We study how people with two sound arms learn to use hook prostheses. We need our own prosthetic bypass sockets with terminal devices, worn on the intact forearm.
One set is two wearable rigs, one with a powered hook and one with a cord-driven hook, plus a spare cord-driven hook.

1. We need 20 sets a year, for our own experiments.
2. Each rig carries a lift or pull of 60 N at its hook.
3. The sockets take forearms up to 220 mm round near the elbow. The hook reaches at most 220 mm ahead of the socket.
4. The powered hook opens at least 90 mm at the tips, makes a full stroke within 1.5 s and pinches with at least 60 N. It holds its grip without current, and can be freed by hand when power is off.
5. It obeys two muscle sensors, runs on 7.2 V and draws at most 12.5 W at that voltage. A charge lasts two hours at six grasps a minute. It must be impossible to charge and use it at once.
6. One cord-driven hook rests shut, the other open. Each opens at least 35 mm and pinches with at least 10 N. The wearer gives at most 65 N over 30 mm, through our harness with 1/2 inch webbing.
7. Hooks come on and off without tools, and the cord-driven ones change places on their rig. They can be set round the wrist in steps of 45 degrees or finer, and stay there under load.
8. Wrist receivers have the adult outside size, 44.5 mm (1 3/4 inch). Cords end in 3/16 inch balls.
9. A set weighs less than 2 kg.
10. Use is indoors, with sweat and splashes.
11. Parts and labour cost at most 4,000 euros a set.
12. Our workshop welds, turns, mills, sews, cuts sheet, prints plastics and builds electronics. Outside firms mould, cast, stamp, cut gears, harden and plate.

---

## What 60 N does beside a sound hand

The hand is still there, so the hook cannot sit on the end of the forearm. On the powered rig the load hangs 168 mm ahead of the carrier's mouth, and the first splint mount lies 73 mm behind it: 60 N × 241 mm = 14.5 N m. With mounts 196 mm apart, the front stud takes 60 × 437 / 196 = 134 N and the rear one 74 N. The cord rig's mounts are only 73 mm apart, and its load hangs 304 mm ahead of the first: 60 × 377 / 73 = 310 N. That stud pair needs a common metal stay inside the splint.

## Three choices that settle the layout

| Question | Option | Result |
|---|---|---|
| Where the hook sits | In line, ahead of the fist | About 100 mm of fist + 33 mm of receiver + 175 mm of hook = 308 mm. Misses 220 mm |
| | On a flat aluminium bar, 40 × 4 mm | 14.5 N m / 107 mm³ = 136 MPa, strong enough, but no room for battery or cord |
| | **On a tube beside the splint** | About 170 mm ahead of the splint, with battery or cord inside |
| Finger gearing | 550:1 | 32 N pinch, too weak |
| | 2,200:1 | 1.9 s a stroke, too slow |
| | **1,100:1, one fixed ratio** | 64 N and about 1 s |
| Wrist lock | Friction clamp | 1.5 N m at 18 mm radius needs about 560 N of clamping at a friction of 0.15; set any looser, it turns under load |
| | **Sprung latch with a key** | Locks by shape, opens by thumb |

## Tubes and splints

The powered rig's tube is 58 mm outside with a 3 mm wall. Its plain section sees 14.5 N m / 6,780 mm³ = 2.1 MPa, and about 2.5 MPa where the front mount's holes cross it, with some 7 MPa at their edges. Printed PETG, good for about 20 MPa between layers, bears that. An aluminium tube with a 1.5 mm wall would weigh about the same, but needs its wrist seat, splint pads and nut seats added as separate pieces. The print includes them.

The cord rig's tube is 64 mm with a 3.5 mm wall, and is open on one side in two places. The front opening lets a cord's ball be clipped into its coupler. Bent sideways, the open section behind the front mount sees about 5 MPa. How far it twists is to be tested.

The splints are ABS sheet, 2 and 3 mm, cut flat and bent hot. Their open seams let the arm in, and hook-and-loop straps close them. Studs stand in metal plates inside, under cushions, and sleeve nuts in the tubes draw them tight. No screw head touches the arm.

## One wrist for three hooks

A fingertip 25.5 mm off the wrist axis turns 60 N into 1.5 N m. The latch's key takes it at about 15 mm radius, so 100 N. Twelve notches give 30-degree steps and leave at least 4 mm of metal between 3.1 mm slots. The notches pass under the shank's lip, which stays a whole ring and holds the hook in. A rubber buffer inside the latch spring separates two presses: a light one frees the roll, a hard one frees the hook. Printed hooks get a bonded aluminium sleeve, so all three shanks are anodised.

## The powered finger

The chain is a 20:12 belt, a 44:1 gearbox, 14:42 teeth and 12:60 teeth.

- **Pinch:** the controller cuts the motor off at 1.7 A and switches it on again at 1.5 A. The mean of 1.6 A gives 8.5 mN m at the motor. × 1,100 × 0.63 efficiency = 5.9 N m, or 64 N at 92.5 mm. 60 N need a mean of 1.51 A, so a ripple of 0.4 A under the same cut-off, with a mean of 1.5 A, would fall just short.
- **Speed:** 12,700 rpm / 1,100 = 69 degrees/s unloaded, for a 65-degree stroke.
- **Holding:** holding by current would turn 1.6² × 2 ohm = 5.1 W into heat. A roller backlock holds instead.
- **Overload:** with a backlock, a blow cannot turn the motor. A disc-spring clutch slips at 1.7 N m, which is 92 N at the tips and 0.57 N m on a gearbox rated at 0.6, and at 0.9 for peaks.
- **Bearings:** the sector's teeth carry 5.9 N m / 18 mm = 328 N. Three 695 bearings of 430 N static each share it, two of them beside the overhung wheel.
- **Release:** backlock and gearbox sit in a drum held by a pawl. Half a turn of a lever lifts the pawl, the drum spins and the finger is free without power.

The fingers are 8 mm aluminium rod: 60 N × 72.5 mm / 50 mm³ = 87 MPa at the ferrule, against a yield of about 240. Steel would put about 110 g at the end of the arm, against 40 g.

## Two cord hooks

The hook that rests shut has a 101 N spring acting 13.5 mm from the pivot, which gives 14 N at the tip. Open, the spring reaches 154 N. The cord pulls on a 38 mm thumb, so 154 × 13.5 / 38 = 55 N over 22 mm.

The hook that rests open has a side lever and a link. A 60 N pull gives (60 × 23.4 − 20 × 14.3) / 73 = 15 N before friction, over about 16 mm. That lever is aluminium: the cord's screw is tapped into a cheek only 1.5 mm thick, too thin for a printed thread.

The fixed printed finger of the cord rig sees about 60 N × 60 mm / 173 mm³ = 21 MPa. It is printed flat, so that the stress runs along the layers.

## What twenty sets a year allow

A mould at, say, 4,000 euros would put 200 euros on its piece in the first year. Plastic pieces are therefore printed or cut from sheet.

| Pieces | Material | Process |
|---|---|---|
| Tubes, collar, fittings, cradle, printed hooks, link | PETG | Filament printing |
| Splint shells | ABS | Cut flat, bent hot |
| Liners, cushions; straps, tapes | Foam; fabric | Cut flat |
| Stay, stud plates | Aluminium 5052 | Cut, bent, drilled, anodised |
| Frame halves, yoke | Aluminium 7075 | Milling; yoke also broached |
| Receivers, plug, sleeves | Aluminium 6061 | Turned, milled, anodised |
| Metal fingers | Aluminium 6061 | Rod bending |
| Gears, pinion shaft | 42CrMo4 | Turned, hobbed, teeth hardened |
| Drum; hexagon axle | 42CrMo4 | Turned, milled; sawn, plated |
| Clutch hub; washer | Phosphor bronze | Turned, milled; cut from sheet |
| Latches; pawl | Stainless 303; 420 | Milled; pawl hardened |
| Ferrules, release spindle, pivot sleeve | Stainless 303 | Turned; spindle also milled |
| Spring cap | Aluminium 6061 | Turned |
| Side lever; pinion bracket | Aluminium 6061 | Cut from plate; milled |
| Gaskets; port seal | Foam; nitrile rubber | Cut flat |
| Controller board | FR4 | Etched, parts soldered on |
| Covers, shield, lever | PA12 | Powder printing |

Motor, gearbox, backlock, belt, bearings, springs, sensors, battery, charger and cord fittings are bought.

## Leads, cord and water

The battery cradle slides into the tube's rear. A two-pole changeover switch connects the pack to the hook or to the charger, never both. Sensor leads pass through a grommet into the tube, and a coaxial plug lets the wrist turn without end. The leads have a spare loop, so that the cradle can be drawn out. The cord runs in a Bowden housing to the rear fitting. O-rings and gaskets shield the powered hook. The battery's tube is not sealed: its key holes stay open.

## Order of assembly and service

The gear train goes into one frame half, the other half closes it, then come clutch, belt, finger, board and covers. Each receiver is built up on its hook's shank and bonded into its tube. Splints get their liners and studs before they are drawn onto the tubes; the last straps follow. Later, two screws free the cradle and the covers open onto belt and board.

## Check against the brief

- **60 N load:** met for the powered rig's tube and finger by the sums above. Its 2 mm shell round the studs and the splint's hold against roll aren't shown; both have to be worked out, then tried under load. On the cord rig to be tested, for creep of the printed fingers, the spare's slimmer one above all, and for twist of the open tube.
- **Forearm 220 mm:** met, about 240 mm inside the tighter splint at its rear strap.
- **Reach 220 mm:** met, about 170 and 185 mm, and 205 mm with the spare hook.
- **Powered hook:** opening and stroke met by calculation, 100 mm and about 1 s. Pinch is to be tested: the calculated 64 N are little more than 60 N, and the efficiency is an estimate. Grip without current and hand release: met.
- **Sensors and power:** two sensors and a 7.2 V pack are fitted; their control is to be tested. The draw isn't certain: a cut-off at exactly 1.7 A × 7.2 V = 12.2 W leaves about 0.3 W for sensors, logic and overshoot. Peaks of 1.9 A would reach 13.7 W. How far the current overshoots the cut-off is to be measured on the first board; if the draw passes 12.5 W, the cut-off must drop and the ripple narrow, as the pinch needs its mean of 1.51 A.
- **Two hours:** to be tested; 720 grasps at an estimated 3 A s each use 0.6 of 0.9 Ah.
- **No charging in use:** met by the switch.
- **Cord hooks:** opening met, about 60 and 44 mm. Pinch and pull are met before friction, 14 and 15 N with at most 60 N over 22 mm; the housing's friction is to be tested.
- **Wrist, standard sizes:** met, 30-degree steps held by the key, hooks changed by thumb latch and clipped ball, 44.5 mm receivers and 3/16 inch balls; the cord's hanger has a 14 mm slot for the webbing.
- **Mass:** to be weighed; the estimate is 1.62 kg, but thick prints filled solid could take the set past 2 kg, so their infill has to be fixed first.
- **Splashes and sweat:** missed at the battery, whose tube is not sealed, and water on a lithium pack can burn the wearer; the powered hook is to be tested. Before release the cradle needs a cover that seals in pack, charger, connectors and switch tabs, with a seal round each lead, and clears the rear splint nut, which stands 5 mm into the 52 mm bore; the switch and charging socket must be splash-proof types. The sensors' leads enter the tube beside the cradle, so their way round the cover to its seals has to be worked out with it. The latch springs, the cord hooks' springs and grooved pins, and the spring pins that hold the metal fingers are plain steel and would rust; they must become stainless or plated.
- **20 sets a year:** met, no piece needs its own mould.
- **4,000 euros:** not costed. Printing, sheet work and the single-ratio gearbox serve it, but bought parts, outside work and labour still have to be priced.

Weak spots: the hooks sit about 70 and 90 mm beside the arm, so 60 N also rolls the splints with 4 to 5.5 N m. Cord hooks do not fit the powered rig, where the plug's pin stands in the receiver. The motor finds its end stops by current alone. The clutch's slip depends on how its nut is set. The model still lacks two changes due before release: the cradle's sealed cover with its splash-proof switch and charging socket, and the rustproof springs and pins.

design.py (build123d, millimetres) builds the pieces and their assembly, and ends with product, the parts list, where each made piece names the folder of its shop programs. Its other words: bodies: what moves as one, the first standing still; joins: how the copies of a body hold; joints: a tree, each at 0 in the pose drawn; stops: copies that meet at the end of a range; loops: pins that close a linkage; couples: gears, screws, belts and cables; followers: pushed along until they touch; springs: their two ends; cables: drawn only; order: each copy with the way it comes from, and how far; show: about six seconds of the product at work; stands: false if it is held, hung or bolted down; bends: pressed aside as the other moves; carries: the load of its use; yearly: how many are made in a year; spec: the ratings, loads, sizes and flows of such a product; drives: what moves each axis; tools: tool points with their payload; unit: two parts of one bought reducer or screw. Part 1 of 5:

FILE: design.py
import functools
import math

from build123d import *


# ---- Tubes and collar. Each lies along x with its mouth at x = 0; its hook points to -x.
BLACK_D, BLACK_BORE, BLACK_L = 58, 52, 320
WHITE_D, WHITE_BORE, WHITE_L = 64, 57, 312
COLLAR_D, COLLAR_BORE, COLLAR_L = 57, 44.7, 65
CUT_OUTS, CUT_CHORD, CUT_ROLL = ((52, 104), (155, 228)), 16, 2
CORE_BORE = 40
SEAT_D, SEAT_L = 44.7, 22  # bonded seat of the receiver
TAPE_T, WEBBING_T, STRAP_T = 0.5, 1, 1.5
WRAP_W, WRAP_TAG, WRAP_ARC = 37, (5, 22), 305  # the tag: how far it stands out, and over how many degrees; woven edges are cut plain
FLANGE_TAPE, BORE_TAPE = (6, 110), (32, 100)  # length, degrees
BORE_TAPE_X = 37

RECEIVER_D = 44.5  # adult wrist unit, 1 3/4 inch
RECEIVER_L, RECEIVER_SEAT_L, RECEIVER_TAIL_D, RECEIVER_BORE = 33, 18, 39.6, 36
RECEIVER_FLANGE_D, RECEIVER_FLANGE_T = 54, 3.5
SHANK_D, SHANK_BORE, SHANK_END, LIP_OUTSIDE = 35.9, 28, 29, 35.6
GROOVE_D, GROOVE_X = 31, (21, 26.3)  # the latch's nose drops in here and holds the hook on
# Its key drops into one of the notches in the groove's floor and locks the roll. They pass under the lip, which stays a whole ring
NOTCHES, NOTCH_W, NOTCH_X, NOTCH_TOP, NOTCH_R = 12, 3.1, 22, 16.6, 1.05
# The latch lies along x, its z outward. Pressed to its buffer it frees the roll, and still stands 1.8 behind the lip;
# only pressed hard to its stop does it free the hook. A pull on the hook draws it in
LATCH_ANGLES, LATCH_PIVOT, LATCH_PIN, LATCH_HALF, LATCH_SWING = (270, 300, 300), (12, 20.2), (1.5, 12), 6.5, 17
LATCH_SIDE = [(2.5, 25.25, 0), (10.4, 25.25, 1.5), (10.4, 18.6, 1.6), (21, 18.5, 1.5), (23.3, 14.6, 0), (25.2, 14.4, 0), (25.7, 15.9, 0), (26.3, 20.5, 0.5), (12.5, 23, 2), (12, 28, 1), (2.5, 28, 1)]
LATCH_W, KEY_W, LATCH_NOSE_Z, LATCH_PLAY = 8, 3, 15.7, 0.05
LATCH_SLOT_X, LATCH_WINDOW_X, LATCH_FLOOR = (8, 29), 19, 18.5
LATCH_SPRING, LATCH_SPRING_X, LATCH_SPRING_Z, SPRING_SEAT_D = (0.5, 4), 5, (19, 26), 4.2  # wire and outside diameter; 4.5 to 11 N
SPRING_ROOM_X, SPRING_ROOM_Z, SPRING_ROOM_D = 4.4, 20, 5  # above its seat the spring leans forward with the latch
LATCH_BUFFER = (2.5, 6.2)  # stands inside the spring: the thumb meets it at 7 N, and needs 30 N to free the hook
LATCH_ROOF, THUMB_HOLLOW = 25.5, (20, 24)  # in the tube: the latch's channel, and the hollow's diameter and floor
SLEEVE_SEAT_D, SLEEVE_SEAT_END, SPIGOT_END, BOND_LINE = 31, 19, 18.4, 0.1  # a printed hook is bonded into its metal sleeve
WRIST_RING, WRIST_RING_X, WRIST_RING_GROOVE = (33, 2), 1.5, 2.8  # O-ring 33 x 2
SHOULDER_X = -RECEIVER_FLANGE_T - 0.1
PLUG_FLANGE_D = 49
PLUG_WEB_X, COAX_D, COAX_PIN_D, COAX_RIM = -1, 12, 6, 1.5
WRIST_SCREWS = [(y, z) for y in (7.5, -7.5) for z in (8, -8)]
LEAD_IN, SEAT_CHAMFER, PRESS, BOND = 0.5, 0.3, 0.02, 0.04

# ---- Electric hook: y along the finger's pivot, z the way the finger opens. The frame parts at y = 0.
FRAME_REAR, FRAME_TOP, FRAME_BOTTOM, ELECTRIC_ROLL = -8, 22, -21, 40
GEAR_FACE, BELT_FACE = 11, -15
PIVOT, NOSE_R, RAMP = (-66.5, 9), 8, 16
NOSE_Y = (-12.2, 6.2)
YOKE_FRONT, YOKE_WEB, YOKE_H, YOKE_Y, YOKE_END_R, YOKE_PLAY = -81.5, 5, 16, (-18.4, 10), 6.5, 0.2
CHIN_Y, CHIN_Z = (-7, 9), (-14.5, 0.5)
FINGER_Y, GRIP_Z, FINGER_D, LINING_T, OPENING = 1, 1, 8, 1, 65  # 100 at the tips
FIXED_ROOT_Z = 2 * GRIP_Z - PIVOT[1]
# The finger's centre line from its root: x, y, height over the gripping plane, bend radius
FINGER_PATH = [(0, 0, 8, 0), (-28, 0, 8, 16), (-50, 20, 12.5, 30), (-93, 17, 7.5, 24), (-95.5, -18, 5, 17), (-82.5, -26.5, 5, 0)]
FINGER_TIP_CHAMFER, TIP_FLAT, TIP_NOTCH = 1, 1, (7.5, 3, 3.2)  # on the moving finger: the flat's depth; the notch's distance from the tip, width and depth
LINING_ARC = (110, 220)  # degrees round the moving and the fixed finger
FERRULE_D, FERRULE_L, FERRULE_NOSE, SPIGOT_D = 15, 14, 5, 10
FINGER_PIN = (2, 16)
CORNER_R = 2.6  # inside corners of the frame's pockets

# Gearing
MODULE, BACKLASH, SHIFT = 0.6, 0.05, 0.3
SECTOR_TEETH, SECTOR_SPAN, SECTOR_Y, SECTOR_HUB_R = 60, (-45, 33), (-7, 1), 5.8
PINION_TEETH = 12
WHEEL_TEETH, DRIVE_TEETH, GEARBOX_RATIO = 42, 14, 44
SHAFT_ANGLE, DRUM_ANGLE, MOTOR_ANGLE = -36, 33, -53  # from each axis to the next
BELT_PITCH, BELT_TEETH, BELT_W, BELT_CENTRES, PULLEY_TEETH = 2.032, 36, 3.2, 20.15, (20, 12)  # MXL
BELT_LAND, BELT_TOOTH, BELT_BACK = 0.254, 0.5, 0.38
PULLEY_Y, PULLEY_W, PULLEY_FLANGE = -20.3, 4.8, 0.5
JOURNAL_D, BUSH, AXLE_AF, AXLE_HOLE_AF = 9.96, (10, 12, 3.5), 6, 6.04
NOSE_WALL, PIVOT_RING = 5, (10, 1.2)  # an O-ring seals each journal, between its bush and the yoke
# Three 695, each 430 N static, in H7 and on k5. The pair beside the wheel bears 300 N at full grip and 440 N when the clutch slips.
BEARING, BEARING_RINGS, BEARING_SEAT, SHAFT_SEAT, BEARING_Y = (5, 13, 4), (7.6, 7.9), 13.01, 5.004, (-12, 1.9, 5.9)
END_FLOAT, SHAFT_END_D = 0.1, 4.98  # at each outer ring; the shaft beyond its bearings
PINION_Y, SHAFT_COLLAR_D = (-7.5, 1.5), 6
WHEEL_Y, WHEEL_W, WHEEL_HUB_D, WHEEL_PIN, WHEEL_PIN_Y = 12, 4.5, 10, (1.5, 8), 15
# Disc springs in series squeeze the wheel with 1070 N between its hub's flange and a washer that is keyed to the hub by two flats,
# so that springs and nut never slide. The nut is set for a slip at 1.7 N m, with 0.7 of spring travel.
CLUTCH_D, CLUTCH_Y, CLUTCH_END, CLUTCH_NUT, CLUTCH_PITCH = 19, (11.3, 13.3), 25.3, (14, 3), 0.75
CLUTCH_AF, CLUTCH_FLATS_Y, WASHER_T, WASHER_PLAY = 8.5, 16.2, 1.5, 0.2
DISC_SPRING, DISC_FITTED, DISCS = (10.2, 20, 1.1), 1.32, 3  # DIN 2093 A 20, 1.55 high when free
# The drive pinion's hub runs in an MR106 in a bracket, which takes over half of the teeth's 107 N at full grip and 144 N at a slip.
# The bearing centres the bracket before its screws are tightened.
DRIVE_BEARING, DRIVE_BEARING_RINGS, DRIVE_BEARING_Y, DRIVE_HUB_D, DRIVE_COLLAR_D = (6, 10, 3), (7.4, 7.7), 17, 6.004, 7
DRIVE_SCREW_Y, DRIVE_END = 21.6, 23.5
BRACKET_SCREWS, BRACKET_FOOT_R, BRACKET_EYE_R = [(-53, 13.3), (-44.5, 13.3)], 3.2, 6.3
UNIT_D, UNIT_SHAFT_D, UNIT_FLAT, BACKLOCK_L, GEARBOX_L = 16, 3, 0.3, 8, 17
DRUM_D, DRUM_LIP, DRUM_RING_D, DRUM_RING_Y = 18, (13, 1), 21.2, (-4.4, -0.1)
DRUM_NOTCHES, DRUM_NOTCH_W, DRUM_NOTCH_FLOOR = 10, 3.5, 9.2
# A sprung pawl holds the drum; its flanks lie square to its pin, so that no load lifts it. The release spindle's cam does.
# Once the lever is back, the pawl rides on the ring and drops into the next notch. Its sizes are from the drum's axis, x through the tooth.
PAWL_ANGLE, PAWL_PIVOT, PAWL_HUB_R, PAWL_Y = 30, (10, -10), 2.7, (-6.3, -0.1)
PAWL_SIDE = [(7.3, -12.7, 2.6), (12.4, -12.7, 2.6), (13.3, -4.7, 1), (15.7, -0.5, 0.6), (10.1, 10, 0.8), (10.1, 4.6, 0), (11.8, 3.4, 1.05), (11.8, 1.5, 1.05),
             (9.35, 1.5, 0.2), (9.35, -1.5, 0.2), (11.8, -1.5, 1.05), (11.8, -3.2, 1.05), (7.3, -8.2, 2.6)]
PAWL_PIN_L, PAWL_PLAY, PAWL_LIFT = 10, 0.1, 12
PAWL_SPRING, PAWL_SEAT = (0.5, 4), (-21.1, -3.2, 10.5)  # the spring lies in a hole that the wrist plug shuts; 5 to 7 N
MOTOR_D, MOTOR_L, MOTOR_Y, MOTOR_SHAFT_D, MOTOR_PILOT, MOTOR_PCD, MOTOR_WALL = 16, 26, -11, 2, 6, 10, 2
FRAME_SCREWS, FRAME_SCREW_Y, FRAME_DOWELS = [(-56.5, -13.7), (-18.2, 16.2), (-42, -15)], 7, [(-42, 17.5), (-50, -16)]
DOWEL_D, DOWEL_L, DOWEL_HOLE, SCREW_WAY = 2.5, 6, 5, (4, 1.4)
BOARD_X, BOARD_HALF, BOARD_T, STANDOFF_L, STANDOFFS = (-52, -13), 13, 1.2, 17, [(-34, -9), (-21, 8)]
WRIST_SOCKET, MOTOR_SOCKET = (-16.5, -2), (-26.8, -12.2)  # their mouths
CABLE_WINDOW_X, CABLE_SLOT_W, CABLE_SLOT_DEPTH = (-18.3, -10.5), 10.4, 8.5  # passes a four-way JST PH plug, 9.8 x 4.5, and leaves the gasket its land

# Covers: plan (x0, x1, z0, z1, front and rear corner radius), crown as three (x, height), edge radius, wall
GEAR_COVER = ((-68, -8, -21, 22, 18, 13), ((-68, 18), (-33, 23.5), (-8, 21)), 12, 1.6)
BELT_COVER = ((-55, -9, -20, 19, 9, 10), ((-55, 9.8), (-30, 8.4), (-9, 5.2)), 5, 1.6)
# Gaskets of soft closed-cell EPDM, squeezed 0.6, which is twice what a sintered rim strays, by some 20 N. Collars round the screws set the gap
GASKET_T, GASKET_GAP, RIM_W, RIM_H, STOP_COLLAR_WALL, WELL_WALL = 2, 1.4, 2.4, 1.6, 0.8, 1.2
LOBE_H, LEDGE = 6, (-24, 6, 3.5)  # the ledge over the frame's rear top corner: its front, its foot and its height
GEAR_COVER_SCREWS, GEAR_SCREW_SEAT = [(-33, 18), (-34, -17)], 14
BELT_COVER_SCREWS, BELT_SCREW_SEAT = [(-49.5, 13.8), (-35, -16.5), (-12.5, 0)], 3
SHIELD_T, SHIELD_Y, SHIELD_PAD, SHIELD_SCREWS = 1, (-12, 6), (-49.5, -42, 2), [(-45.5, 3.2), (-45.5, -9.2)]
LEVER_AT, LEVER_ANGLE, LEVER_L, LEVER_TIP_R, LEVER_HUB_R, LEVER_SWING = (-31.5, -4.5), 75, 29, 3, 9.5, 180
LEVER_GAP, LEVER_ARM_Z, LEVER_H, LEVER_CAP_D = 0.2, (2.8, 5.4), 7.6, 16
SPINDLE_D, SPINDLE_AF, SPINDLE_Z, LEVER_SCREW_Z = 6, 4.5, (16.3, 26.6), 5.6
CAM_D, CAM_OFFSET, CAM_TOP = 6.6, 1.5, 19  # the spindle's foot is an eccentric, at a dead centre in both of the lever's places
LEVER_RING, STOP_R = (6, 1.5), 7
PORT_AT, PORT_RECESS = (-14, 3.8), ((6, 0, 0), (4.2, 3, 2.4))  # leak-test port; its recess: diameter and offset of two rounds
PORT_DEPTH, PORT_SEAL_T, PORT_SEAL_GAP = 1, 0.5, 0.4

# ---- Printed hooks. Bodies: rows of x, half width; height; edge radius
BIG_BODY = ([(-84, 16.5), (-65.5, 29), (-26.5, 29), (-16, 21)], 44, 9)
SMALL_BODY = ([(-82, 17), (-77.5, 21.5), (-35, 21.5), (-23, 16)], 44, 8)
NECK_D, NECK_FLARE_D, NECK_STEP, NECK_CONE_L, NECK_BLEND = 40, 46, (43.5, 2.4), 8, 1.6
BIG_ROLL, SMALL_ROLL, PRINT_PLAY, PRINTED_OPENING = -5, -7, 0.3, 35
# Outlines are corners: x, y, radius
SHORT_FINGER = [(-94.5, 5.5, 0), (-114, 19.5, 30), (-163, 19.5, 29), (-162.5, -12, 4), (-158.5, -18.5, 0.6), (-155.5, -12, 2), (-155, 11, 21), (-116, 11, 22), (-95, -6.3, 0), (-95, -7.5, 0)]
SHORT_FINGER_T, SHORT_ROOT_Y, FINGER_EDGE = 10.5, (-7.5, 5.5), 0.5
TENON_X, TENON_LEDGE, BIG_TENON_PIN = -54, 4.5, (-75, 5)  # the fixed finger's forked tenon lies on a ledge at each side of the moving one
BIG_PIVOT, BIG_HUB_R, BIG_ROOM_X = (-58, 13.5), 5.5, -73  # x, z
THUMB_ANGLE, THUMB_L, THUMB_W, THUMB_BELLY = -90 - PRINTED_OPENING / 2, 38, 8, (20, 12)  # the cord's lever, under the body
# Wire, outside diameter, length with the fingers shut: 101 N, which gives 14 N at the tips; 155 N when open
CLOSING_SPRING, SPRING_TUNNEL_D, SPRING_PEG = (1.8, 13, 40), 15, (8.5, 6, 4)
SPRING_CAP, CAP_DIMPLE, JACK_L, JACK_NUT, JACK_NUT_X = (9, 4, 3), (5.2, 1.5), 25, (5, 8, 4.7), -2  # the spring goes in slack, and a screw loads it
PIVOT_D, PIVOT_SLEEVE_D, PIN_D, HUB_R = 4, 6, 3, 8
CORD_D, CORD_HOLE_D, CORD_EXIT_Z, TERMINAL_X = 1.2, 3, -7, 56  # each hook's own length of steel cord ends in a ball
# The short hook's cord hangs on the thumb's pin by a swaged eye. The floor of its way at the pivot; the rear end and width of the eye's room
HORN_PIN_D, CORD_FLOOR_Z, EYE_ROOM_X, EYE_ROOM_W = 2.5, -27, -33, 5
CORE_WEB, KEYHOLE = 2.6, (14, -11)  # the collar's floor, and the wide end of the keyhole in which the idle cord's ball is parked: diameter and z
PIN_SLIP = 0.02  # holes are reamed after printing: to size for grooved pins, so much over for pins that a set screw keeps in
LONG_FINGER_SIDE = [(-105, -4.5, 10), (-132, -16.5, 45), (-183, -10.5, 18), (-180, 12, 12), (-171, 23.5, 0), (-167.5, 20.5, 0), (-174, 10.5, 6), (-174, -6.5, 14), (-133, -8.5, 40), (-109, 5.5, 6)]
LONG_FINGER_Y, LIP_AT, LIP_D = (3, 12), (-169, 22), 6.5  # the lips reach in to meet at y = 0
LONG_ROOT, LONG_ROOT_H = (-108, 2.5, 14), 12  # the square root: its front, and its sides
ROOT_BLOCK = (-96, -15, 9)  # on the fixed finger: its front, outer side and top
SMALL_PIVOT, LUG_R, LUG_T, LUG_REAR, LUG_RECESS, SMALL_OPEN = (-96, 22.5), 9, 4.6, -78, 1.2, 17  # a spring opens it fully, and the cord shuts it
OVER_TRAVEL = 10  # degrees that root, link and lever go on past shut while the fingers bend: 24 N on a sheet of paper
ROOT_SEAM, ROOT_DIMPLE = (0.6, 0.5), (1.5, 1)  # across the moving finger's root: width and depth of each
CRANK_L, SIDE_PIVOT, SIDE_LEVER_Z = 15, (-54, 17), (0.5, 5.5)  # finger and lever have like cranks, joined by a link
SIDE_ANGLE, SIDE_EYE, SIDE_LEVER_W, BAND_AT, BAND_W = 127, 29, 11.5, 21, 3
CORD_ARM, CORD_ARM_R, SMALL_CORD_WAY = (27, -77), 3.5, (-7.5, 9)  # the lever's inner arm: length, degrees; the cord's way: y, diameter
# The cord's swaged eye comes up the cord's way into a fork of that arm, and hangs on a flush screw that goes in through a window in the underside
CORD_EYE, CORD_EYE_SHANK, CORD_FORK, CORD_SCREW, CORD_WINDOW = (5, 3, 1.5), (2.6, 4.5, 10), (2, 3.2), 2.5, (12, 5)
LINK_W, LINK_Z, HEEL_PIN = 9, (-3.8, 0.2), (10, 7, 2.4)
# The spring lies in a window of the link, on a peg, and bears on a pin of the body: 11.5 N when fully open, 20 N when shut
SPARE_SPRING, SPARE_SPRING_X, LINK_PEG, LINK_FRAME_W, LINK_TRAVEL, LINK_RISE = (0.8, 8), (-38, -15), (3, 4.4), 13, 5, 1.7
TANG_X, TANG_Y, TANG_Z, TANG_TAIL, TANG_PIN = -62, (-14, -6), (-12, 6), (-55, -3), (-60, -7.5)  # in a socket that is closed all round

TAPER_RUN, SHELL_T, LINER_T, PINK_PITCH, PINK_DEPTH = 300, 2, 3, 6, 2
END_FLAT = 0.495  # the end flats stop short of their middles, where a closed form has its seam
DARK_R, DARK_CORE = 34, (3.5, 13)  # six bends about the edges of a tapered hexagon
DARK_OUTLINE = [(28, 7, 2), (2, -5, 10), (-8, -16, 10), (1, -50, 20), (6, -66, 6), (46, -71, 3), (47, -106, 6), (159, -127, 5), (198, -95, 2), (225, -134, 8),
                (250, -136, 8), (252, -104, 20), (268, -80, 14), (305, -77, 14), (316, -93, 20), (332, -104, 30), (363, -114, 2), (342, -90, 30), (329, -70, 30),
                (323, -48, 20), (338, -25, 30), (375, 19, 6), (362, 41, 6), (363, 70, 20), (346, 104, 12), (324, 100, 20), (306, 80, 14), (274, 82, 14),
                (262, 108, 20), (259, 137, 6), (223, 134, 6), (189, 104, 2), (156, 125, 5), (55, 114, 8), (52, 85, 3), (9, 81, 8), (-3, 50, 30), (-4, 32, 12), (7, 19, 12)]
DARK_WINDOW = [(91, 21, 3), (245, 25, 3), (243, 85, 3), (154, 84, 3), (150, 96, 6), (90, 96, 3)]
DARK_X, DARK_ROLL, DARK_MOUNTS, PAD_H = 7, 4, ((66, 40.4), (262, 18.5)), 2  # each mount: x on the splint, degrees round the tube
PRICKS_AT, PRICK_PITCH, PRICK_D = (238, -121), 7.5, 2.5  # six dimples in the rear flap, cut through
PAD_D = 14
# Flush studs in metal plates, padded toward the arm, and sleeve nuts inside the tubes
STUD_PLATE, STAY_T, CUSHION_T, PLATE_GAP = (10, 7), 1.5, 2, 0.7  # between the centres of its round ends, their radius
DARK_STUD, WHITE_STUD, DARK_NUT_R, WHITE_NUT_R, KEY_HOLE_D = (4, 8), (5, 20), 22.5, 26.5, 7
BEAD_RISE = 0.04  # on a slanted printed seat a nut's head lies on the layers' edges
SLEEVE_NUTS = {4: (6, 10, 12, 1.5, 3, 7.5), 5: (7, 15, 14, 1.8, 4, 12.3)}  # sleeve and its length, head and its height, key, depth of thread
DARK_FRONT_STRAP, DARK_FRONT_LOOP = (91.5, 114.5), (22, 25)  # the loop's centre height and radius
DARK_HOOK_STRAP, DARK_LOOP_STRAP, LOOP_LIFT = (263, 286, -56, 82), (271, 294, -108, 18), 1.3  # x0, x1, and y0, y1 from the seam
DARK_HOOK_PATCH = (271, 294, -112, -66)  # on the far wall
TUBE_STRAP_X, TUBE_STRAP_R = (112, 152), 5.5  # its sides; its turn, drawn up to the spine's far edge
ELECTRODES, ELECTRODE, LEAD_HOLE = [(280, 46), (280, -46)], (27, 18, 4), (285, -12)
GROMMET = (10, 7, 14, 1.5)  # hole, bore, flange, its thickness
WHITE_R, WHITE_CORE_W, WHITE_CORE_H = 25, (4, 18), (7, 44)  # four bends about the edges of a tapered rectangle: 66 x 72 inside at the strap
WHITE_OUTLINE = [(26, 0, 3), (22, -19, 5), (2, -21, 14), (-1, -52, 13), (34, -60, 5), (30, -83, 4), (96, -97, 60), (119, -99, 30), (147, -86, 3), (161, -107, 20),
                 (179, -116, 9), (187, -86, 8), (232, -87, 8), (239, -106, 10), (266, -105, 12), (260, -82, 20), (258, -53, 22), (233, -37, 40), (215, -14, 4),
                 (259, -6, 40), (302, 29, 40), (328, 56, 12), (309, 89, 40), (291, 120, 12), (260, 88, 14), (194, 87, 8), (184, 114, 9), (166, 107, 20), (150, 86, 3),
                 (122, 99, 30), (98, 97, 60), (38, 85, 4), (38, 69, 3), (21, 66, 5), (18, 53, 3), (0, 49, 10), (3, 21, 12), (21, 18, 5)]
WHITE_WINDOW = [(68, 28, 2), (125, 33, 0), (189, 39, 5), (185, 79, 4), (114, 74, 3), (109, 80, 3), (64, 80, 3)]
WHITE_X, WHITE_ROLL, WHITE_T, WHITE_LINER_RIM = 23, -68, 3, 3
WHITE_MOUNTS = ((149, 7.2), (222, 12.1))  # x on the tube, degrees round it
STUD_HOLE_D = 7  # the two studs splay by 5 degrees
STAY_END, STAY_R = 5, 9  # the stay spreads the studs' load, 310 N at the rated lift, over the shell
WHITE_LOOP_LIFT = 6
# Hook-and-loop on the white splint: the corners of each, the first side pinked. At 0.1 N/mm2 in shear, the patch's tongue under the loop strap
# and the wrist strap's lap on itself each bear twice what the rated lift asks of them.
HOOK_PATCH = [(204, -58), (225, -61), (221, -124), (200, -121)]
WHITE_LOOP_STRAP = [(206, -78), (228, -83), (214, -163), (192, -158)]
WHITE_HOOK_STRAP = [(213, 62), (236, 64), (219, 146), (196, 143)]
WRIST_STRAP, WRIST_STRAP_TURN, WRIST_STRAP_TILT = (75, 95), 77.5, 8.5  # its sides; where it turns round the flaps; it leans with them
WINDOW_TAB = [(77, -68), (98, -70), (96, -91), (75, -88)]
TONGUE_TAB = [(25, -27), (46, -27), (47, 15), (28, 15)]
WING_TAB, WING_CURL = [(252, -36), (275, -35), (281, 38), (258, 36)], (-17, 7)  # it curls out round the wing's edge: y and radius of the curl
FITTING_GAP, FITTING_Y, FITTING_HALF = 17, (29, 40.5, 53), (10, 12.5)  # half widths at the saddles and at the ridge
FITTING_NOSE, FITTING_NECK = (9, 10), (5, 2.5)  # the front one's knob: length and width; its neck: diameter and length
FORK, FORK_WEB = (13, 6.5), (3, 8)  # length and width; where its floor starts, and its thickness
FRONT_FITTING, REAR_FITTING = (-20, 15), (-22, 21)  # their ends, from their studs
CORD_WAY, HOUSING_D, HOUSING_STOP, HOUSING_GROOVE_L = ((-27, 25.5, -7), (21, 40, -7)), 4, 7, 34  # the cord's housing runs from the tube's bore to a shoulder in the rear fitting
CORD_BRIDGE, BRIDGE_SEAT_X = (120, 132, 4), 125  # across the tube, seats the housing's front end
HANGER, HANGER_AT = (24, 20, 1.5), (298, 26)  # takes the control strap of a shoulder harness
INSERT_D = 5  # M4 heat-set insert

# ---- Battery cradle in the black tube
PACK, PACK_Z, CRADLE_X, CRADLE_D, CRADLE_SKIRT, CRADLE_WALL = (55, 30, 12), 7, 313, 51.6, 14, 2
CRADLE_ROLL, CRADLE_SCREWS = 205, (20, 160)  # the pack lies away from the splint; degrees from the cradle's y
SWITCH_AT, JACK_AT = (4, -5), (-15.5, -5)  # y, z
CHARGER = (-56, -32, 1, 16, 5)  # x0, x1, y0, y1, height: under the pack's tray
CONNECTOR, CONNECTOR_X, CONNECTOR_Y, CONNECTOR_Z = (4.5, 20), -58, (-3, -8.5, -14), 1.5  # supply and electrodes; a plug passes the grommet
ROCKER_SWITCH_L = 21  # rim length, in front of the panel
ROCKER_SWITCH_W = 15  # rim width
ROCKER_SWITCH_RIM = 2  # rim thickness
ROCKER_SWITCH_CUT_L = 19.2  # cut-out length
ROCKER_SWITCH_CUT_W = 13  # cut-out width
ROCKER_SWITCH_PANEL_MIN = 0.8  # thinnest panel
ROCKER_SWITCH_PANEL_MAX = 2.5  # thickest panel
ROCKER_SWITCH_DEPTH = 12.5  # body depth behind the panel's front, without the tabs
ROCKER_SWITCH_TILT = 11  # tilt of the rocker to either side
ROCKER_SWITCH_TAB_W = 2.8  # width of the push-on tabs
ROCKER_SWITCH_TAB_L = 7.5  # length of the tabs
ROCKER_SWITCH_TABS = [[x, y] for x in (-7, 0, 7) for y in (3, -3)]  # tabs' places, x and y: hook, pack, charger; plus and minus

# ---- Screws: pitch, clearance hole; head diameter, height and key
THREADS = {2: (0.4, 2.2), 2.5: (0.45, 2.7), 3: (0.5, 3.4), 4: (0.7, 4.5), 5: (0.8, 5.5)}
CAP_HEADS = {2: (3.8, 2, 1.5), 2.5: (4.5, 2.5, 2), 3: (5.5, 3, 2.5)}
BUTTON_HEADS = {2: (4, 1.6, 1.3), 2.5: (5, 2.1, 1.5), 2.9: (5.5, 2.4, 1.8), 3: (5.6, 2.4, 1.8), 4: (7.6, 2.2, 2.5)}

# ---- Places on the bench
RIG_A = Pos(-196.5, 160, BLACK_D / 2 + WEBBING_T) * Rot(0, 0, 1.4)
BENCH_B = Pos(13, -1.5, 0) * Rot(0, 0, 0.4)
RIG_B = BENCH_B * Pos(0, 0, WHITE_D / 2) * Rot(1.9, 0, 0)
SPARE = Pos(-181.5, 45, COLLAR_D / 2 - 0.1) * Rot(0, 0, 3.8) * Rot(0, -3.8, 0)
HOOK_A, HOOK_B, HOOK_S = RIG_A * Rot(ELECTRIC_ROLL, 0, 0), RIG_B * Rot(BIG_ROLL, 0, 0), SPARE * Pos(RECEIVER_FLANGE_T, 0, 0) * Rot(SMALL_ROLL, 0, 0)


def polar(radius, angle, centre=(0, 0)):
    return centre[0] + radius * math.cos(math.radians(angle)), centre[1] + radius * math.sin(math.radians(angle))


SHAFT_AT = polar(MODULE * (SECTOR_TEETH + PINION_TEETH) / 2, SHAFT_ANGLE, PIVOT)
DRUM_AT = polar(MODULE * (WHEEL_TEETH + DRIVE_TEETH) / 2, DRUM_ANGLE, SHAFT_AT)
MOTOR_AT = polar(BELT_CENTRES, MOTOR_ANGLE, DRUM_AT)
MOTOR_SCREWS = [polar(MOTOR_PCD / 2, angle, MOTOR_AT) for angle in (0, 180)]
PAWL_AT = polar(PAWL_PIVOT[1], PAWL_ANGLE + 90, polar(PAWL_PIVOT[0], PAWL_ANGLE, DRUM_AT))
FINGER_PIN_X = YOKE_FRONT + YOKE_WEB / 2
# Tapped holes: mouth, direction, thread, depth of the thread, depth of the drill
GEAR_FRAME_TAPS = [*[((FRAME_REAR, y, z), (-1, 0, 0), 3, 6, 8) for y, z in WRIST_SCREWS[:2]],
                   *[((x, GEAR_FACE, z), (0, -1, 0), 2.5, 6, 7.5) for x, z in GEAR_COVER_SCREWS],
                   *[((x, GEAR_FACE, z), (0, -1, 0), 2, 5, 6.5) for x, z in STANDOFFS],
                   *[((x, GEAR_FACE, z), (0, -1, 0), 3, 6, 7.5) for x, z in BRACKET_SCREWS],
                   ((*SHIELD_SCREWS[0], FRAME_TOP), (0, 0, -1), 2, 5, 6.2), ((*PORT_AT, FRAME_TOP - PORT_DEPTH), (0, 0, -1), 2.5, 6, 17)]
BELT_FRAME_TAPS = [*[((FRAME_REAR, y, z), (-1, 0, 0), 3, 6, 8) for y, z in WRIST_SCREWS[2:]],
                   *[((x, 0, z), (0, -1, 0), 3, 6.5, 8) for x, z in FRAME_SCREWS],
                   *[((x, BELT_FACE, z), (0, 1, 0), 2, 4.5, 5.7) for x, z in BELT_COVER_SCREWS],
                   ((*SHIELD_SCREWS[1], FRAME_TOP), (0, 0, -1), 2, 5, 6.2)]
YOKE_TAPS = [((PIVOT[0], (YOKE_Y[0] + NOSE_Y[0] - YOKE_PLAY) / 2, PIVOT[1] - YOKE_END_R - 0.4), (0, 0, 1), 3, 5, 6.5)]


# ======== Shapes that several pieces use
def across(y):
    """The sketch plane at y, whose x and y are the hook's x and z."""
    return Plane.XZ.offset(-y)


def corner_edges(corners, closed=True):
    """Lines through corners (coordinates, then a radius), joined by tangent arcs."""
    points, stations = [Vector(*corner[:-1]) for corner in corners], []
    for k, (point, corner) in enumerate(zip(points, corners)):
        if not corner[-1]:
            stations.append((point, None, point))
            continue
        back, on = (points[k - 1] - point).normalized(), (points[(k + 1) % len(points)] - point).normalized()
        half = math.radians(back.get_angle(on)) / 2
        leg = corner[-1] / math.tan(half)
        stations.append((point + back * leg, point + (back + on).normalized() * corner[-1] * (1 / math.sin(half) - 1), point + on * leg))
    edges = []
    for k, (start, middle, end) in enumerate(stations):
        if k or closed:
            edges.append(Edge.make_line(stations[k - 1][2], start))
        if middle is not None:
            edges.append(Edge.make_three_point_arc(start, middle, end))
    return edges


def outline(corners):
    face = Face(Wire(corner_edges(corners)))
    return face if face.normal_at().Z > 0 else -face


def oblong(x0, x1, y0, y1, radius=0):
    return outline([(x0, y0, radius), (x1, y0, radius), (x1, y1, radius), (x0, y1, radius)])


def arm(a, ra, b, rb):
    """Two rounds and their tangents."""
    way, spread = math.degrees(math.atan2(b[1] - a[1], b[0] - a[0])), math.degrees(math.acos((ra - rb) / math.dist(a, b)))
    with BuildSketch(mode=Mode.PRIVATE) as sketch:
        with BuildLine():
            first = ThreePointArc(*[polar(ra, way + turn, a) for turn in (spread, 180, -spread)])
            second = ThreePointArc(*[polar(rb, way + turn, b) for turn in (-spread, 0, spread)])
            Line(first @ 1, second @ 0)
            Line(second @ 1, first @ 0)
        make_face()
    return sketch.sketch


def extrude_y(sketch, y0, y1, mode=Mode.ADD):
    extrude(across(y0) * sketch, amount=y1 - y0, dir=(0, 1, 0), mode=mode)


def extrude_z(sketch, z0, z1, mode=Mode.ADD):
    extrude(Plane.XY.offset(z0) * sketch, amount=z1 - z0, dir=(0, 0, 1), mode=mode)


def boss(at, along, d, length, mode=Mode.ADD):
    with Locations(Plane(at, z_dir=along)):
        Cylinder(d / 2, length, align=(Align.CENTER, Align.CENTER, Align.MIN), mode=mode)


def bore(at, along, d, depth, lead_in=0):
    boss(at, along, d, depth, Mode.SUBTRACT)
    if lead_in:
        with Locations(Plane(at, z_dir=along)):
            Cone(d / 2 + lead_in, d / 2, lead_in, align=(Align.CENTER, Align.CENTER, Align.MIN), mode=Mode.SUBTRACT)


def tapped(holes):
    for at, along, d, thread, depth in holes:
        bore(at, along, d, thread)
        bore(at, along, d - THREADS[d][0], depth)


def revolve_z(profile, mode=Mode.ADD):
    """A profile of (diameter, z), turned about z."""
    revolve(Plane.XZ * outline([(d / 2, z, 0) for d, z in profile]), Axis.Z, mode=mode)


def revolve_x(profile, mode=Mode.ADD, side=1):
    """A profile of (diameter, x), drawn on one side of the axis and turned about x."""
    revolve(outline([(x, side * d / 2, 0) for d, x in profile]), Axis.X, mode=mode)


def tip_diameter(teeth, shift):
    return MODULE * (teeth + 2 + 2 * shift)


def gear_outline(teeth, shift):
    """Involute teeth, 20 degrees, with a tooth on +x."""
    pressure, pitch, tip = math.radians(20), MODULE * teeth / 2, tip_diameter(teeth, shift) / 2
    base, root = pitch * math.cos(pressure), tip - 2.25 * MODULE
    at_base = (MODULE * (math.pi / 2 + 2 * shift * math.tan(pressure)) - BACKLASH) / (2 * pitch) + math.tan(pressure) - pressure
    radii = [max(base, root) + (tip - max(base, root)) * (k / 5) ** 1.5 for k in range(6)]
    flank = [(r, math.degrees(at_base - math.tan(math.acos(base / r)) + math.acos(base / r))) for r in radii]
    with BuildSketch(mode=Mode.PRIVATE) as sketch:
        with BuildLine():
            for k in range(teeth):
                middle, foot = 360 * k / teeth, flank[0][1]
                for side in (-1, 1):
                    Spline(*[polar(r, middle + side * half) for r, half in flank])
                    if root < base:
                        Line(polar(root, middle + side * foot), polar(base, middle + side * foot))
                ThreePointArc(*[polar(tip, middle + side * flank[-1][1]) for side in (-1, 0, 1)])
                ThreePointArc(*[polar(root, middle + turn) for turn in (foot, 180 / teeth, 360 / teeth - foot)])
        make_face()
    return sketch.sketch


def hexagon(across_flats, centre=(0, 0)):
    return outline([(*polar(across_flats / math.sqrt(3), 60 * k, centre), 0) for k in range(6)])


class Form:
    """A sheet laid round a row of rollers along x, anticlockwise seen from +x. A roller is (y, z, radius of the sheet's outer face), and on a tapered
    form also its y and z at x = TAPER_RUN; a negative radius bends the other way. The first and the last roller only aim the end flats.
    The flat pattern's x runs along the form, its y round it from the middle of flat number base."""

    def __init__(self, rollers, thick, base=0):
        self.thick, self.base, self.radii = thick, base, [roller[2] for roller in rollers]
        self.axes = [Axis((0, y, z), (TAPER_RUN, far[0] - y, far[1] - z) if far else (1, 0, 0)) for y, z, _, *far in rollers]
        self.outward = []
        for a, b, ra, rb in zip(self.axes, self.axes[1:], self.radii, self.radii[1:]):
            step = b.position - a.position
            step -= a.direction * step.dot(a.direction)
            side_way, lean = step.normalized(), (ra - rb) / step.length
            self.outward.append(side_way.cross(a.direction) * math.sqrt(1 - lean**2) + side_way * lean)
        out = self.outward[base]
        middle = (self.touch(base, base, 0) + self.touch(base + 1, base, 0)) / 2
        self.plane = Plane(middle, Vector(1, 0, 0) - out * out.X, -out)
        self.bends = {way: list(self.unroll(way)) for way in (1, -1)}

    def touch(self, roller, flat, x):
        return self.axes[roller].position + self.axes[roller].direction * x + self.outward[flat] * self.radii[roller]

    def unroll(self, way):
        """Each bend on one side of the base: where it starts in the flat, the way across it, its allowance, angle, inner radius and axis, and the flat beyond."""
        plane = self.plane
        for k in range(self.base + 1, len(self.outward)) if way > 0 else range(self.base, 0, -1):
            axis, radius = self.axes[k], self.radii[k]
            before, after, sense = self.outward[k - 1], self.outward[k], math.copysign(1, radius)
            angle = sense * (sense * math.degrees(math.atan2(before.cross(after).dot(axis.direction), before.dot(after))) % 360)
            allowance = math.radians(angle) * (radius - self.thick / 2)
            side_way = plane.z_dir.cross(axis.direction) * way
            start = plane.to_local_coords(axis.position - plane.z_dir * radius)
            flat_way = Vector(side_way.dot(plane.x_dir), side_way.dot(plane.y_dir))
            plane = Plane(axis.position + turned(plane.origin - side_way * allowance - axis.position, axis, way * angle), turned(plane.x_dir, axis, way * angle), turned(plane.z_dir, axis, way * angle))
            yield start, flat_way, allowance, angle, min(abs(radius), abs(radius - self.thick)), axis, plane

    def point(self, x, y, depth=0.0):
        """Where a point of the flat pattern comes to lie, depth under the outer face."""
        spot, plane = Vector(x, y, depth), self.plane
        for way, bends in self.bends.items():
            for start, side_way, allowance, angle, _, axis, beyond in bends:
                into = (spot - start).dot(side_way)
                if into <= 0:
                    break
                if into < allowance:
                    return axis.position + turned(plane.from_local_coords(spot - side_way * into) - axis.position, axis, way * angle * into / allowance)
                plane = beyond
            if plane is not self.plane:
                break
        return plane.from_local_coords(spot)

    def seat(self, x, y, depth=0.0):
        """A place on the sheet, with z toward its inside."""
        origin = self.point(x, y, depth)
        inward, along = self.point(x, y, depth + 1) - origin, self.point(x + 0.1, y, depth) - origin
        return Plane(origin, along - inward * along.dot(inward), inward).location

    def like(self, other, x, y):
        """The point of this sheet's pattern that lies over or under a point of another sheet's."""
        spot = moved = Vector(x, y)
        for way, bends in other.bends.items():
            for (start, side_way, allowance, *_), own in zip(bends, self.bends[way]):
                moved += side_way * (own[2] - allowance) * min(max((spot - start).dot(side_way) / allowance, 0), 1)
        return moved.X, moved.Y

    def nearest(self, point):
        """The point of the pattern that comes to lie at a point near the spine."""
        x, y = point.X, 0
        for _ in range(8):
            off = Plane(self.seat(x, y)).to_local_coords(point)
            x, y = x + off.X, y + off.Y
        return x, y

    def blank(self, x0, x1):
        """The untrimmed sheet: flats extruded, bends revolved."""
        panels, last = [], len(self.outward) - 1
        for k, out in enumerate(self.outward):
            a, b = (1 - END_FLAT if k == 0 else 0), (END_FLAT if k == last else 1)
            corners = [self.touch(k, k, x) * (1 - share) + self.touch(k + 1, k, x) * share for x, share in ((x0, a), (x1, a), (x1, b), (x0, b))]
            panels.append(Solid.extrude(Face(Wire.make_polygon(corners)), out * -self.thick))
        for k, bend in enumerate(self.bends[-1][::-1] + self.bends[1], 1):
            a, b, inward = self.touch(k, k - 1, x0), self.touch(k, k - 1, x1), self.outward[k - 1] * -self.thick
            axis = Axis(self.axes[k].position, self.axes[k].direction * math.copysign(1, bend[3]))
            panels.append(Solid.revolve(Face(Wire.make_polygon([a, b, b + inward, a + inward])), abs(bend[3]), axis))
        return panels[0].fuse(*panels[1:], tol=1e-5)

    def wrap(self, pattern):
        """The flat pattern as formed, its edges square to the sheet."""
        face, fences = pattern.face(), []
        for wire in face.wires():
            walls = []
            for edge in wire.edges():
                steps = max(2, math.ceil(edge.length / min(4, min(map(abs, self.radii)) / 4))) * (1 if edge.geom_type == GeomType.LINE else 2)
                spots = [edge @ (k / steps) for k in range(steps + 1)]
                rails = [Edge.make_spline([self.point(p.X, p.Y, depth) for p in spots], parameters=list(range(steps + 1))) for depth in (-0.2, self.thick + 0.2)]
                walls.append(Face.make_surface_from_curves(*rails))
            fences.append(Shell(walls))
        box, rim = face.bounding_box(), face.outer_wire().edges().sort_by(SortBy.LENGTH)[-1]
        inside = next(p for side in (0.5, -0.5) if face.is_inside(p := rim @ 0.5 + (rim % 0.5).cross(Vector(0, 0, side))))
        sheet, kept = self.blank(box.min.X - 12, box.max.X + 25), self.point(inside.X, inside.Y, self.thick / 2)
        for fence in fences:
            sheet = next(s for s in sheet.split(fence, keep=Keep.ALL) if s.is_inside(kept))
        return sheet


def turned(vector, axis, angle):
    about, cos, sin = axis.direction, math.cos(math.radians(angle)), math.sin(math.radians(angle))
    return vector * cos + about.cross(vector) * sin + about * (about.dot(vector) * (1 - cos))


def pinked_round(sheet, shell, corners, overhang):
    """The shell's outline cut with pinking shears, in the liner's pattern; overhang(x, y) is how far the points stand out."""
    face = outline(corners)
    rim = face.outer_wire()
    count, up = 2 * round(rim.length / PINK_PITCH), Vector(0, 0, 1)
    outward = -1 if face.is_inside(rim @ 0.5 + (rim % 0.5).cross(up)) else 1
    spots, points = [rim @ (k / count) for k in range(count)], []
    for k, spot in enumerate(spots):
        before, after = spots[k - 2], spots[(k + 2) % count]
        along = (after - before).normalized()
        tooth = k % 2 if abs(along.X) < 0.95 else 0.5  # edges along the arm are cut plain
        point = (before + spot * 4 + after) / 6 + along.cross(up) * outward * (overhang(spot.X, spot.Y) - PINK_DEPTH * tooth)
        if len(points) > 1 and (point - points[-1]).cross(points[-1] - points[-2]).length < 0.02:
            points[-1] = point
        elif not points or (point - points[-1]).dot(along) > PINK_PITCH / 6:  # an inside corner takes fewer teeth
            points.append(point)
    return outline([(*sheet.like(shell, point.X, point.Y), 0) for point in points])


def pinked_strip(corners):
    """A four-sided piece of hook-and-loop whose first side is pinked."""
    a, b, c, d = (Vector(*corner) for corner in corners)
    count = 2 * round((b - a).length / PINK_PITCH)
    teeth = [a + (b - a) * (k / count) + (d - a).normalized() * PINK_DEPTH * (k % 2) for k in range(count + 1)]
    return outline([(p.X, p.Y, 0) for p in (*teeth, c, d)])


def windows(sheet, shell, corners, rim=0):
    """The window of each side, smaller all round by rim."""
    xs, ys = [x for x, y, r in corners], [y for x, y, r in corners]
    inset = [(x + rim * ((x < min(xs) + 5) - (x > max(xs) - 5)), y + math.copysign(rim, (min(ys) + max(ys)) / 2 - y), r) for x, y, r in corners]
    return [outline([(*sheet.like(shell, x, side * y), r) for x, y, r in inset]) for side in (1, -1)]


def formed(sheet, pattern):
    with BuildPart() as piece:
        add(sheet.wrap(pattern), clean=False)
    return piece.part


# ======== Dark splint
def dark_form(proud, thick, from_seam=False, lift=1):
    """A layer whose outer face stands proud of the dark shell's, unrolled from the spine or from the seam."""
    angles = [(240 if from_seam else 60) + 60 * k for k in range(8)]
    sizes = [lift if angle % 360 == 60 else 1 for angle in angles]
    return Form([(*polar(DARK_CORE[0] * size, angle), DARK_R + proud, *polar(DARK_CORE[1] * size, angle)) for angle, size in zip(angles, sizes)], thick, 3)


def frame_along(origin, direction):
    return Plane(origin, direction, direction.cross(Vector(0, 1, 0))).location


def dark_place():
    """The splint on the black tube: its lower bend crosses the tube and lies on two pads."""
    (x0, _), (x1, _) = DARK_MOUNTS
    front, rear = (Vector(0, *polar(BLACK_D / 2 + PAD_H + DARK_R, 90 - angle)) for _, angle in DARK_MOUNTS)
    run = rear - front + Vector(math.sqrt((x1 - x0) ** 2 - (rear - front).length ** 2), 0, 0)
    return frame_along(front + Vector(DARK_X + x0, 0, 0), run) * Rot(DARK_ROLL, 0, 0) * frame_along(DARK_BEND.position + DARK_BEND.direction * x0, DARK_BEND.direction).inverse()


def moved(place, *point):
    return (place * Pos(*point)).position


DARK_FORM = dark_form(0, SHELL_T)
DARK_BEND = DARK_FORM.axes[3]
DARK_ON_TUBE = dark_place()
DARK_HOLES = [DARK_FORM.nearest(moved(DARK_ON_TUBE.inverse(), DARK_X + x, *polar(BLACK_D / 2 + PAD_H, 90 - angle))) for x, angle in DARK_MOUNTS]
DARK_SEATS = [DARK_ON_TUBE * DARK_FORM.seat(*hole) for hole in DARK_HOLES]


def flat_dark_shell():
    with BuildSketch() as flat:
        add(outline(DARK_OUTLINE))
        add(windows(DARK_FORM, DARK_FORM, DARK_WINDOW), mode=Mode.SUBTRACT)
        with Locations(*DARK_HOLES):
            Circle(SLEEVE_NUTS[4][0] / 2 + 0.25, mode=Mode.SUBTRACT)
        with Locations(PRICKS_AT):
            with GridLocations(PRICK_PITCH, PRICK_PITCH, 3, 2):
                Circle(PRICK_D / 2, mode=Mode.SUBTRACT)
        with Locations(LEAD_HOLE):
            Circle(GROMMET[0] / 2, mode=Mode.SUBTRACT)
    return DARK_FORM, flat.sketch


def flat_dark_liner():
    sheet = dark_form(-SHELL_T, LINER_T)
    at_seam = lambda x, y: abs(DARK_FORM.point(x, y).Y) < 14 and abs(y) > 60
    with BuildSketch() as flat:
        add(pinked_round(sheet, DARK_FORM, DARK_OUTLINE, lambda x, y: -1 if at_seam(x, y) else 4))
        add(windows(sheet, DARK_FORM, DARK_WINDOW), mode=Mode.SUBTRACT)
        add([plate_outline(sheet, hole, PLATE_GAP) for hole in DARK_HOLES], mode=Mode.SUBTRACT)
        with Locations(sheet.like(DARK_FORM, *LEAD_HOLE)):
            Circle(GROMMET[2] / 2 + 0.5, mode=Mode.SUBTRACT)
        with Locations(*[sheet.like(DARK_FORM, *spot) for spot in ELECTRODES]):
            RectangleRounded(ELECTRODE[0] + 2, ELECTRODE[1] + 2, 3, mode=Mode.SUBTRACT)
    return sheet, flat.sketch


def plate_outline(sheet, hole, gap=0):
    (x, y), (length, radius) = sheet.like(DARK_FORM, *hole), STUD_PLATE
    return arm((x - length / 2, y), radius + gap, (x + length / 2, y), radius + gap)


def flat_stud_plate():
    sheet = dark_form(-SHELL_T, STAY_T)
    return sheet, plate_outline(sheet, DARK_HOLES[0])


def flat_plate_cushion():
    sheet = dark_form(-SHELL_T - STAY_T, CUSHION_T)
    return sheet, plate_outline(sheet, DARK_HOLES[0])


def strip_round(sheet, x0, x1):
    """A straight strap that runs on to the middle of the flat past the last bend at each end."""
    flats = {way: (sheet.touch(k + 1, k, 0) - sheet.touch(k, k, 0)).length for way, k in ((-1, 0), (1, len(sheet.outward) - 1))}
    ends = [(bends[-1][0] + bends[-1][1] * (bends[-1][2] + flats[way] * END_FLAT)).Y for way, bends in sheet.bends.items()]
    return oblong(x0, x1, min(ends), max(ends))

def flat_front_strap():
    """Back-to-back hook-and-loop: a ring through both windows and round both flaps, which closes on itself over the top."""
    x, edge, wall = sum(DARK_FRONT_STRAP) / 2, DARK_WINDOW[-1][1], SHELL_T + LINER_T
    turn, r, lap, (height, top) = DARK_FORM.point(x, edge + 0.5, wall / 2), wall / 2 + STRAP_T, STRAP_T + 0.1, DARK_FRONT_LOOP
    under = DARK_R - wall - STRAP_T + DARK_CORE[0]
    sheet = Form([(turn.Y, turn.Z, r + lap), (0, height, top + lap), (-turn.Y, turn.Z, r), (0, 0, -under), (turn.Y, turn.Z, r), (0, height, top), (-turn.Y, turn.Z, r - lap)], STRAP_T, 2)
    return sheet, strip_round(sheet, *DARK_FRONT_STRAP)


def flat_tube_strap():
    """A ring round the tube and through both windows. Its adhesive back closes on itself round the spine's far edge"""
    x, edge, wall = sum(TUBE_STRAP_X) / 2 - DARK_X, DARK_WINDOW[0][1] + 1, SHELL_T + LINER_T
    turn = moved(DARK_ON_TUBE, DARK_FORM.point(x, edge, wall / 2))
    far, tube, lap = (turn.Y, turn.Z), BLACK_D / 2 + WEBBING_T, WEBBING_T + 0.1
    sheet = Form([(0, 0, tube + lap), (*far, TUBE_STRAP_R + lap), (0, 0, tube), (*far, TUBE_STRAP_R), (0, 0, tube - lap)], WEBBING_T, 2)
    return sheet, strip_round(sheet, *TUBE_STRAP_X)


def flat_dark_hook_strap():
    x0, x1, y0, y1 = DARK_HOOK_STRAP
    return dark_form(STRAP_T, STRAP_T, True), pinked_strip([(x0, y1), (x1, y1), (x1, y0), (x0, y0)])


def flat_dark_loop_strap():
    x0, x1, y0, y1 = DARK_LOOP_STRAP
    return dark_form(2 * STRAP_T, STRAP_T, True, LOOP_LIFT), pinked_strip([(x0, y1), (x1, y1), (x1, y0), (x0, y0)])


def flat_dark_hook_patch():
    return dark_form(STRAP_T, STRAP_T, True), oblong(*DARK_HOOK_PATCH)


def make_dark_shell():
    return formed(*flat_dark_shell())


def make_dark_liner():
    return formed(*flat_dark_liner())


def make_front_strap():
    with BuildPart() as strap:
        add(flat_front_strap()[0].blank(*DARK_FRONT_STRAP))
    return strap.part


def make_tube_strap():
    with BuildPart() as strap:
        add(flat_tube_strap()[0].blank(*TUBE_STRAP_X))
    return strap.part


def make_dark_hook_strap():
    return formed(*flat_dark_hook_strap())


def make_dark_loop_strap():
    return formed(*flat_dark_loop_strap())


def make_dark_hook_patch():
    return formed(*flat_dark_hook_patch())


def stud_hole(shell, hole, d):
    """Mouth, direction, diameter and depth; drilled after bending."""
    seat = Plane(shell.seat(*hole, shell.thick))
    return seat.origin, seat.z_dir, d, 2 * STAY_T


PLATE_HOLE = stud_hole(DARK_FORM, DARK_HOLES[0], DARK_STUD[0])


def make_stud_plate():
    blank = formed(*flat_stud_plate())
    with BuildPart() as plate:
        add(blank)
        bore(*PLATE_HOLE)
    return plate.part


def make_plate_cushion():
    return formed(*flat_plate_cushion())


# ======== White splint
def white_form(proud, thick, lift=0, sides=0):
    """A layer whose outer face stands proud of the white shell's. A strap stands higher by lift, and may run on round one more bend at either side."""
    corners = [((1, 1), (-1, 1), (-1, 0), (1, 0))[k % 4] for k in range(min(sides, 0), 6 + max(sides, 0))][max(sides, 0) * 2:5 if sides < 0 else None]
    rollers = [(y * WHITE_CORE_W[0], z * (WHITE_CORE_H[0] + lift), WHITE_R + proud, y * WHITE_CORE_W[1], z * (WHITE_CORE_H[1] + lift)) for y, z in corners]
    return Form(rollers, thick, corners.index((-1, 0)))


def white_place():
    """The splint beside the white tube: one bend lies on the two fittings."""
    front, rear = (Vector(x, *polar(WHITE_D / 2 + FITTING_GAP + WHITE_R, angle)) for x, angle in WHITE_MOUNTS)
    return frame_along(front, rear - front) * Rot(WHITE_ROLL, 0, 0) * frame_along(WHITE_BEND.position + WHITE_BEND.direction * (front.X - WHITE_X), WHITE_BEND.direction).inverse()


WHITE_FORM = white_form(0, WHITE_T)
WHITE_BEND = WHITE_FORM.axes[2]
WHITE_ON_TUBE = white_place()
FITTINGS = [Pos(x, 0, 0) * Rot(angle, 0, 0) for x, angle in WHITE_MOUNTS]
WHITE_HOLES = [WHITE_FORM.nearest(moved(WHITE_ON_TUBE.inverse() * place, 0, WHITE_D / 2 + FITTING_GAP, 0)) for place in FITTINGS]
STAY_HOLES = [stud_hole(WHITE_FORM, hole, WHITE_STUD[0]) for hole in WHITE_HOLES]


def flat_white_shell():
    with BuildSketch() as flat:
        add(outline(WHITE_OUTLINE))
        add(windows(WHITE_FORM, WHITE_FORM, WHITE_WINDOW), mode=Mode.SUBTRACT)
        with Locations(*WHITE_HOLES):
            Circle(STUD_HOLE_D / 2, mode=Mode.SUBTRACT)
    return WHITE_FORM, flat.sketch


def flat_white_liner():
    sheet = white_form(-WHITE_T, LINER_T)
    with BuildSketch() as flat:
        add(pinked_round(sheet, WHITE_FORM, WHITE_OUTLINE, lambda x, y: 4 if y > 49 and not 37 < x < 253 else -1))
        add(windows(sheet, WHITE_FORM, WHITE_WINDOW, WHITE_LINER_RIM), mode=Mode.SUBTRACT)
        add(stay_outline(sheet, PLATE_GAP), mode=Mode.SUBTRACT)
    return sheet, flat.sketch


def stay_outline(sheet, gap=0):
    front, rear = (Vector(sheet.like(WHITE_FORM, *hole)) for hole in WHITE_HOLES)
    end = (rear - front).normalized() * STAY_END
    return arm(tuple(front - end)[:2], STAY_R + gap, tuple(rear + end)[:2], STAY_R + gap)


def flat_stay():
    sheet = white_form(-WHITE_T, STAY_T)
    return sheet, stay_outline(sheet)


def flat_stay_cushion():
    sheet = white_form(-WHITE_T - STAY_T, CUSHION_T)
    return sheet, stay_outline(sheet, -PLATE_GAP / 2)


def white_tab(corners, proud, lift=0, sides=0):
    sheet = white_form(proud, STRAP_T, lift, sides)
    return sheet, pinked_strip([sheet.like(WHITE_FORM, *corner) for corner in corners])


def flat_hook_patch():
    return white_tab(HOOK_PATCH, STRAP_T, WHITE_LOOP_LIFT, -1)


def flat_white_loop_strap():
    return white_tab(WHITE_LOOP_STRAP, 2 * STRAP_T, WHITE_LOOP_LIFT, -1)


def flat_white_hook_strap():
    return white_tab(WHITE_HOOK_STRAP, STRAP_T, WHITE_LOOP_LIFT, 1)


WRIST_STRAP_X, WRIST_STRAP_HALF = sum(WRIST_STRAP) / 2, (WRIST_STRAP[1] - WRIST_STRAP[0]) / 2
WRIST_TURN = WHITE_FORM.point(WRIST_STRAP_X, WRIST_STRAP_TURN, (WHITE_T + LINER_T) / 2 - 0.2)


def flat_wrist_strap():
    """Back-to-back hook-and-loop, as on the dark splint: a ring through both windows and round both flaps, which closes on itself over the seam."""
    y, z = (near + (far - near) * WRIST_TURN.X / TAPER_RUN for near, far in (WHITE_CORE_W, WHITE_CORE_H))
    wall, lap, z = WHITE_T + LINER_T, STRAP_T + 0.1, z - WRIST_TURN.Z
    top, under, r = WHITE_R + STRAP_T, wall + STRAP_T - WHITE_R, wall / 2 + STRAP_T
    wide_y, wide_z = polar(lap / 2, math.degrees(math.atan2(-z, WRIST_TURN.Y - y)), (WRIST_TURN.Y, 0))
    sheet = Form([(wide_y, wide_z, r + lap / 2), (y, z, top + lap), (-y, z, top + lap), (-wide_y, wide_z, r + lap / 2), (-y, z, under), (y, z, under),
                  (WRIST_TURN.Y, 0, r), (y, z, top), (-y, z, top), (-WRIST_TURN.Y, 0, r)], STRAP_T, 4)
    return sheet, strip_round(sheet, -WRIST_STRAP_HALF, WRIST_STRAP_HALF)


def flat_window_tab():
    return white_tab(WINDOW_TAB, -WHITE_T - LINER_T - STRAP_T)


def flat_tongue_tab():
    return white_tab(TONGUE_TAB, STRAP_T)


def flat_wing_tab():
    (y, r), inside, flare = WING_CURL, WHITE_R - WHITE_T - LINER_T, WHITE_CORE_W[1] - WHITE_CORE_W[0]
    rollers = [(y + 4 * r, -WHITE_R, -1), (y, -inside - r, -r), (WHITE_CORE_W[0], 0, inside), (WHITE_CORE_W[0], WHITE_CORE_H[1], inside)]
    return Form([(y, z, r, y + flare, z) for y, z, r in rollers], STRAP_T, 1), pinked_strip(WING_TAB)


def make_white_shell():
    return formed(*flat_white_shell())


def make_white_liner():
    return formed(*flat_white_liner())


def make_stay():
    blank = formed(*flat_stay())
    with BuildPart() as stay:
        add(blank)
        for hole in STAY_HOLES:
            bore(*hole)
    return stay.part


def make_stay_cushion():
    return formed(*flat_stay_cushion())


def make_hook_patch():
    return formed(*flat_hook_patch())


def make_white_loop_strap():
    return formed(*flat_white_loop_strap())


def make_white_hook_strap():
    return formed(*flat_white_hook_strap())


def make_wrist_strap():
    with BuildPart() as strap:
        add(flat_wrist_strap()[0].blank(-WRIST_STRAP_HALF, WRIST_STRAP_HALF))
    return strap.part


def make_window_tab():
    return formed(*flat_window_tab())


def make_tongue_tab():
    return formed(*flat_tongue_tab())


def make_wing_tab():
    return formed(*flat_wing_tab())


# ======== Tapes, each centred on +z
def tape(radius, x0, x1, arc):
    revolve(Rot(90 - arc / 2, 0, 0) * oblong(x0, x1, radius, radius + TAPE_T), Axis.X, arc)
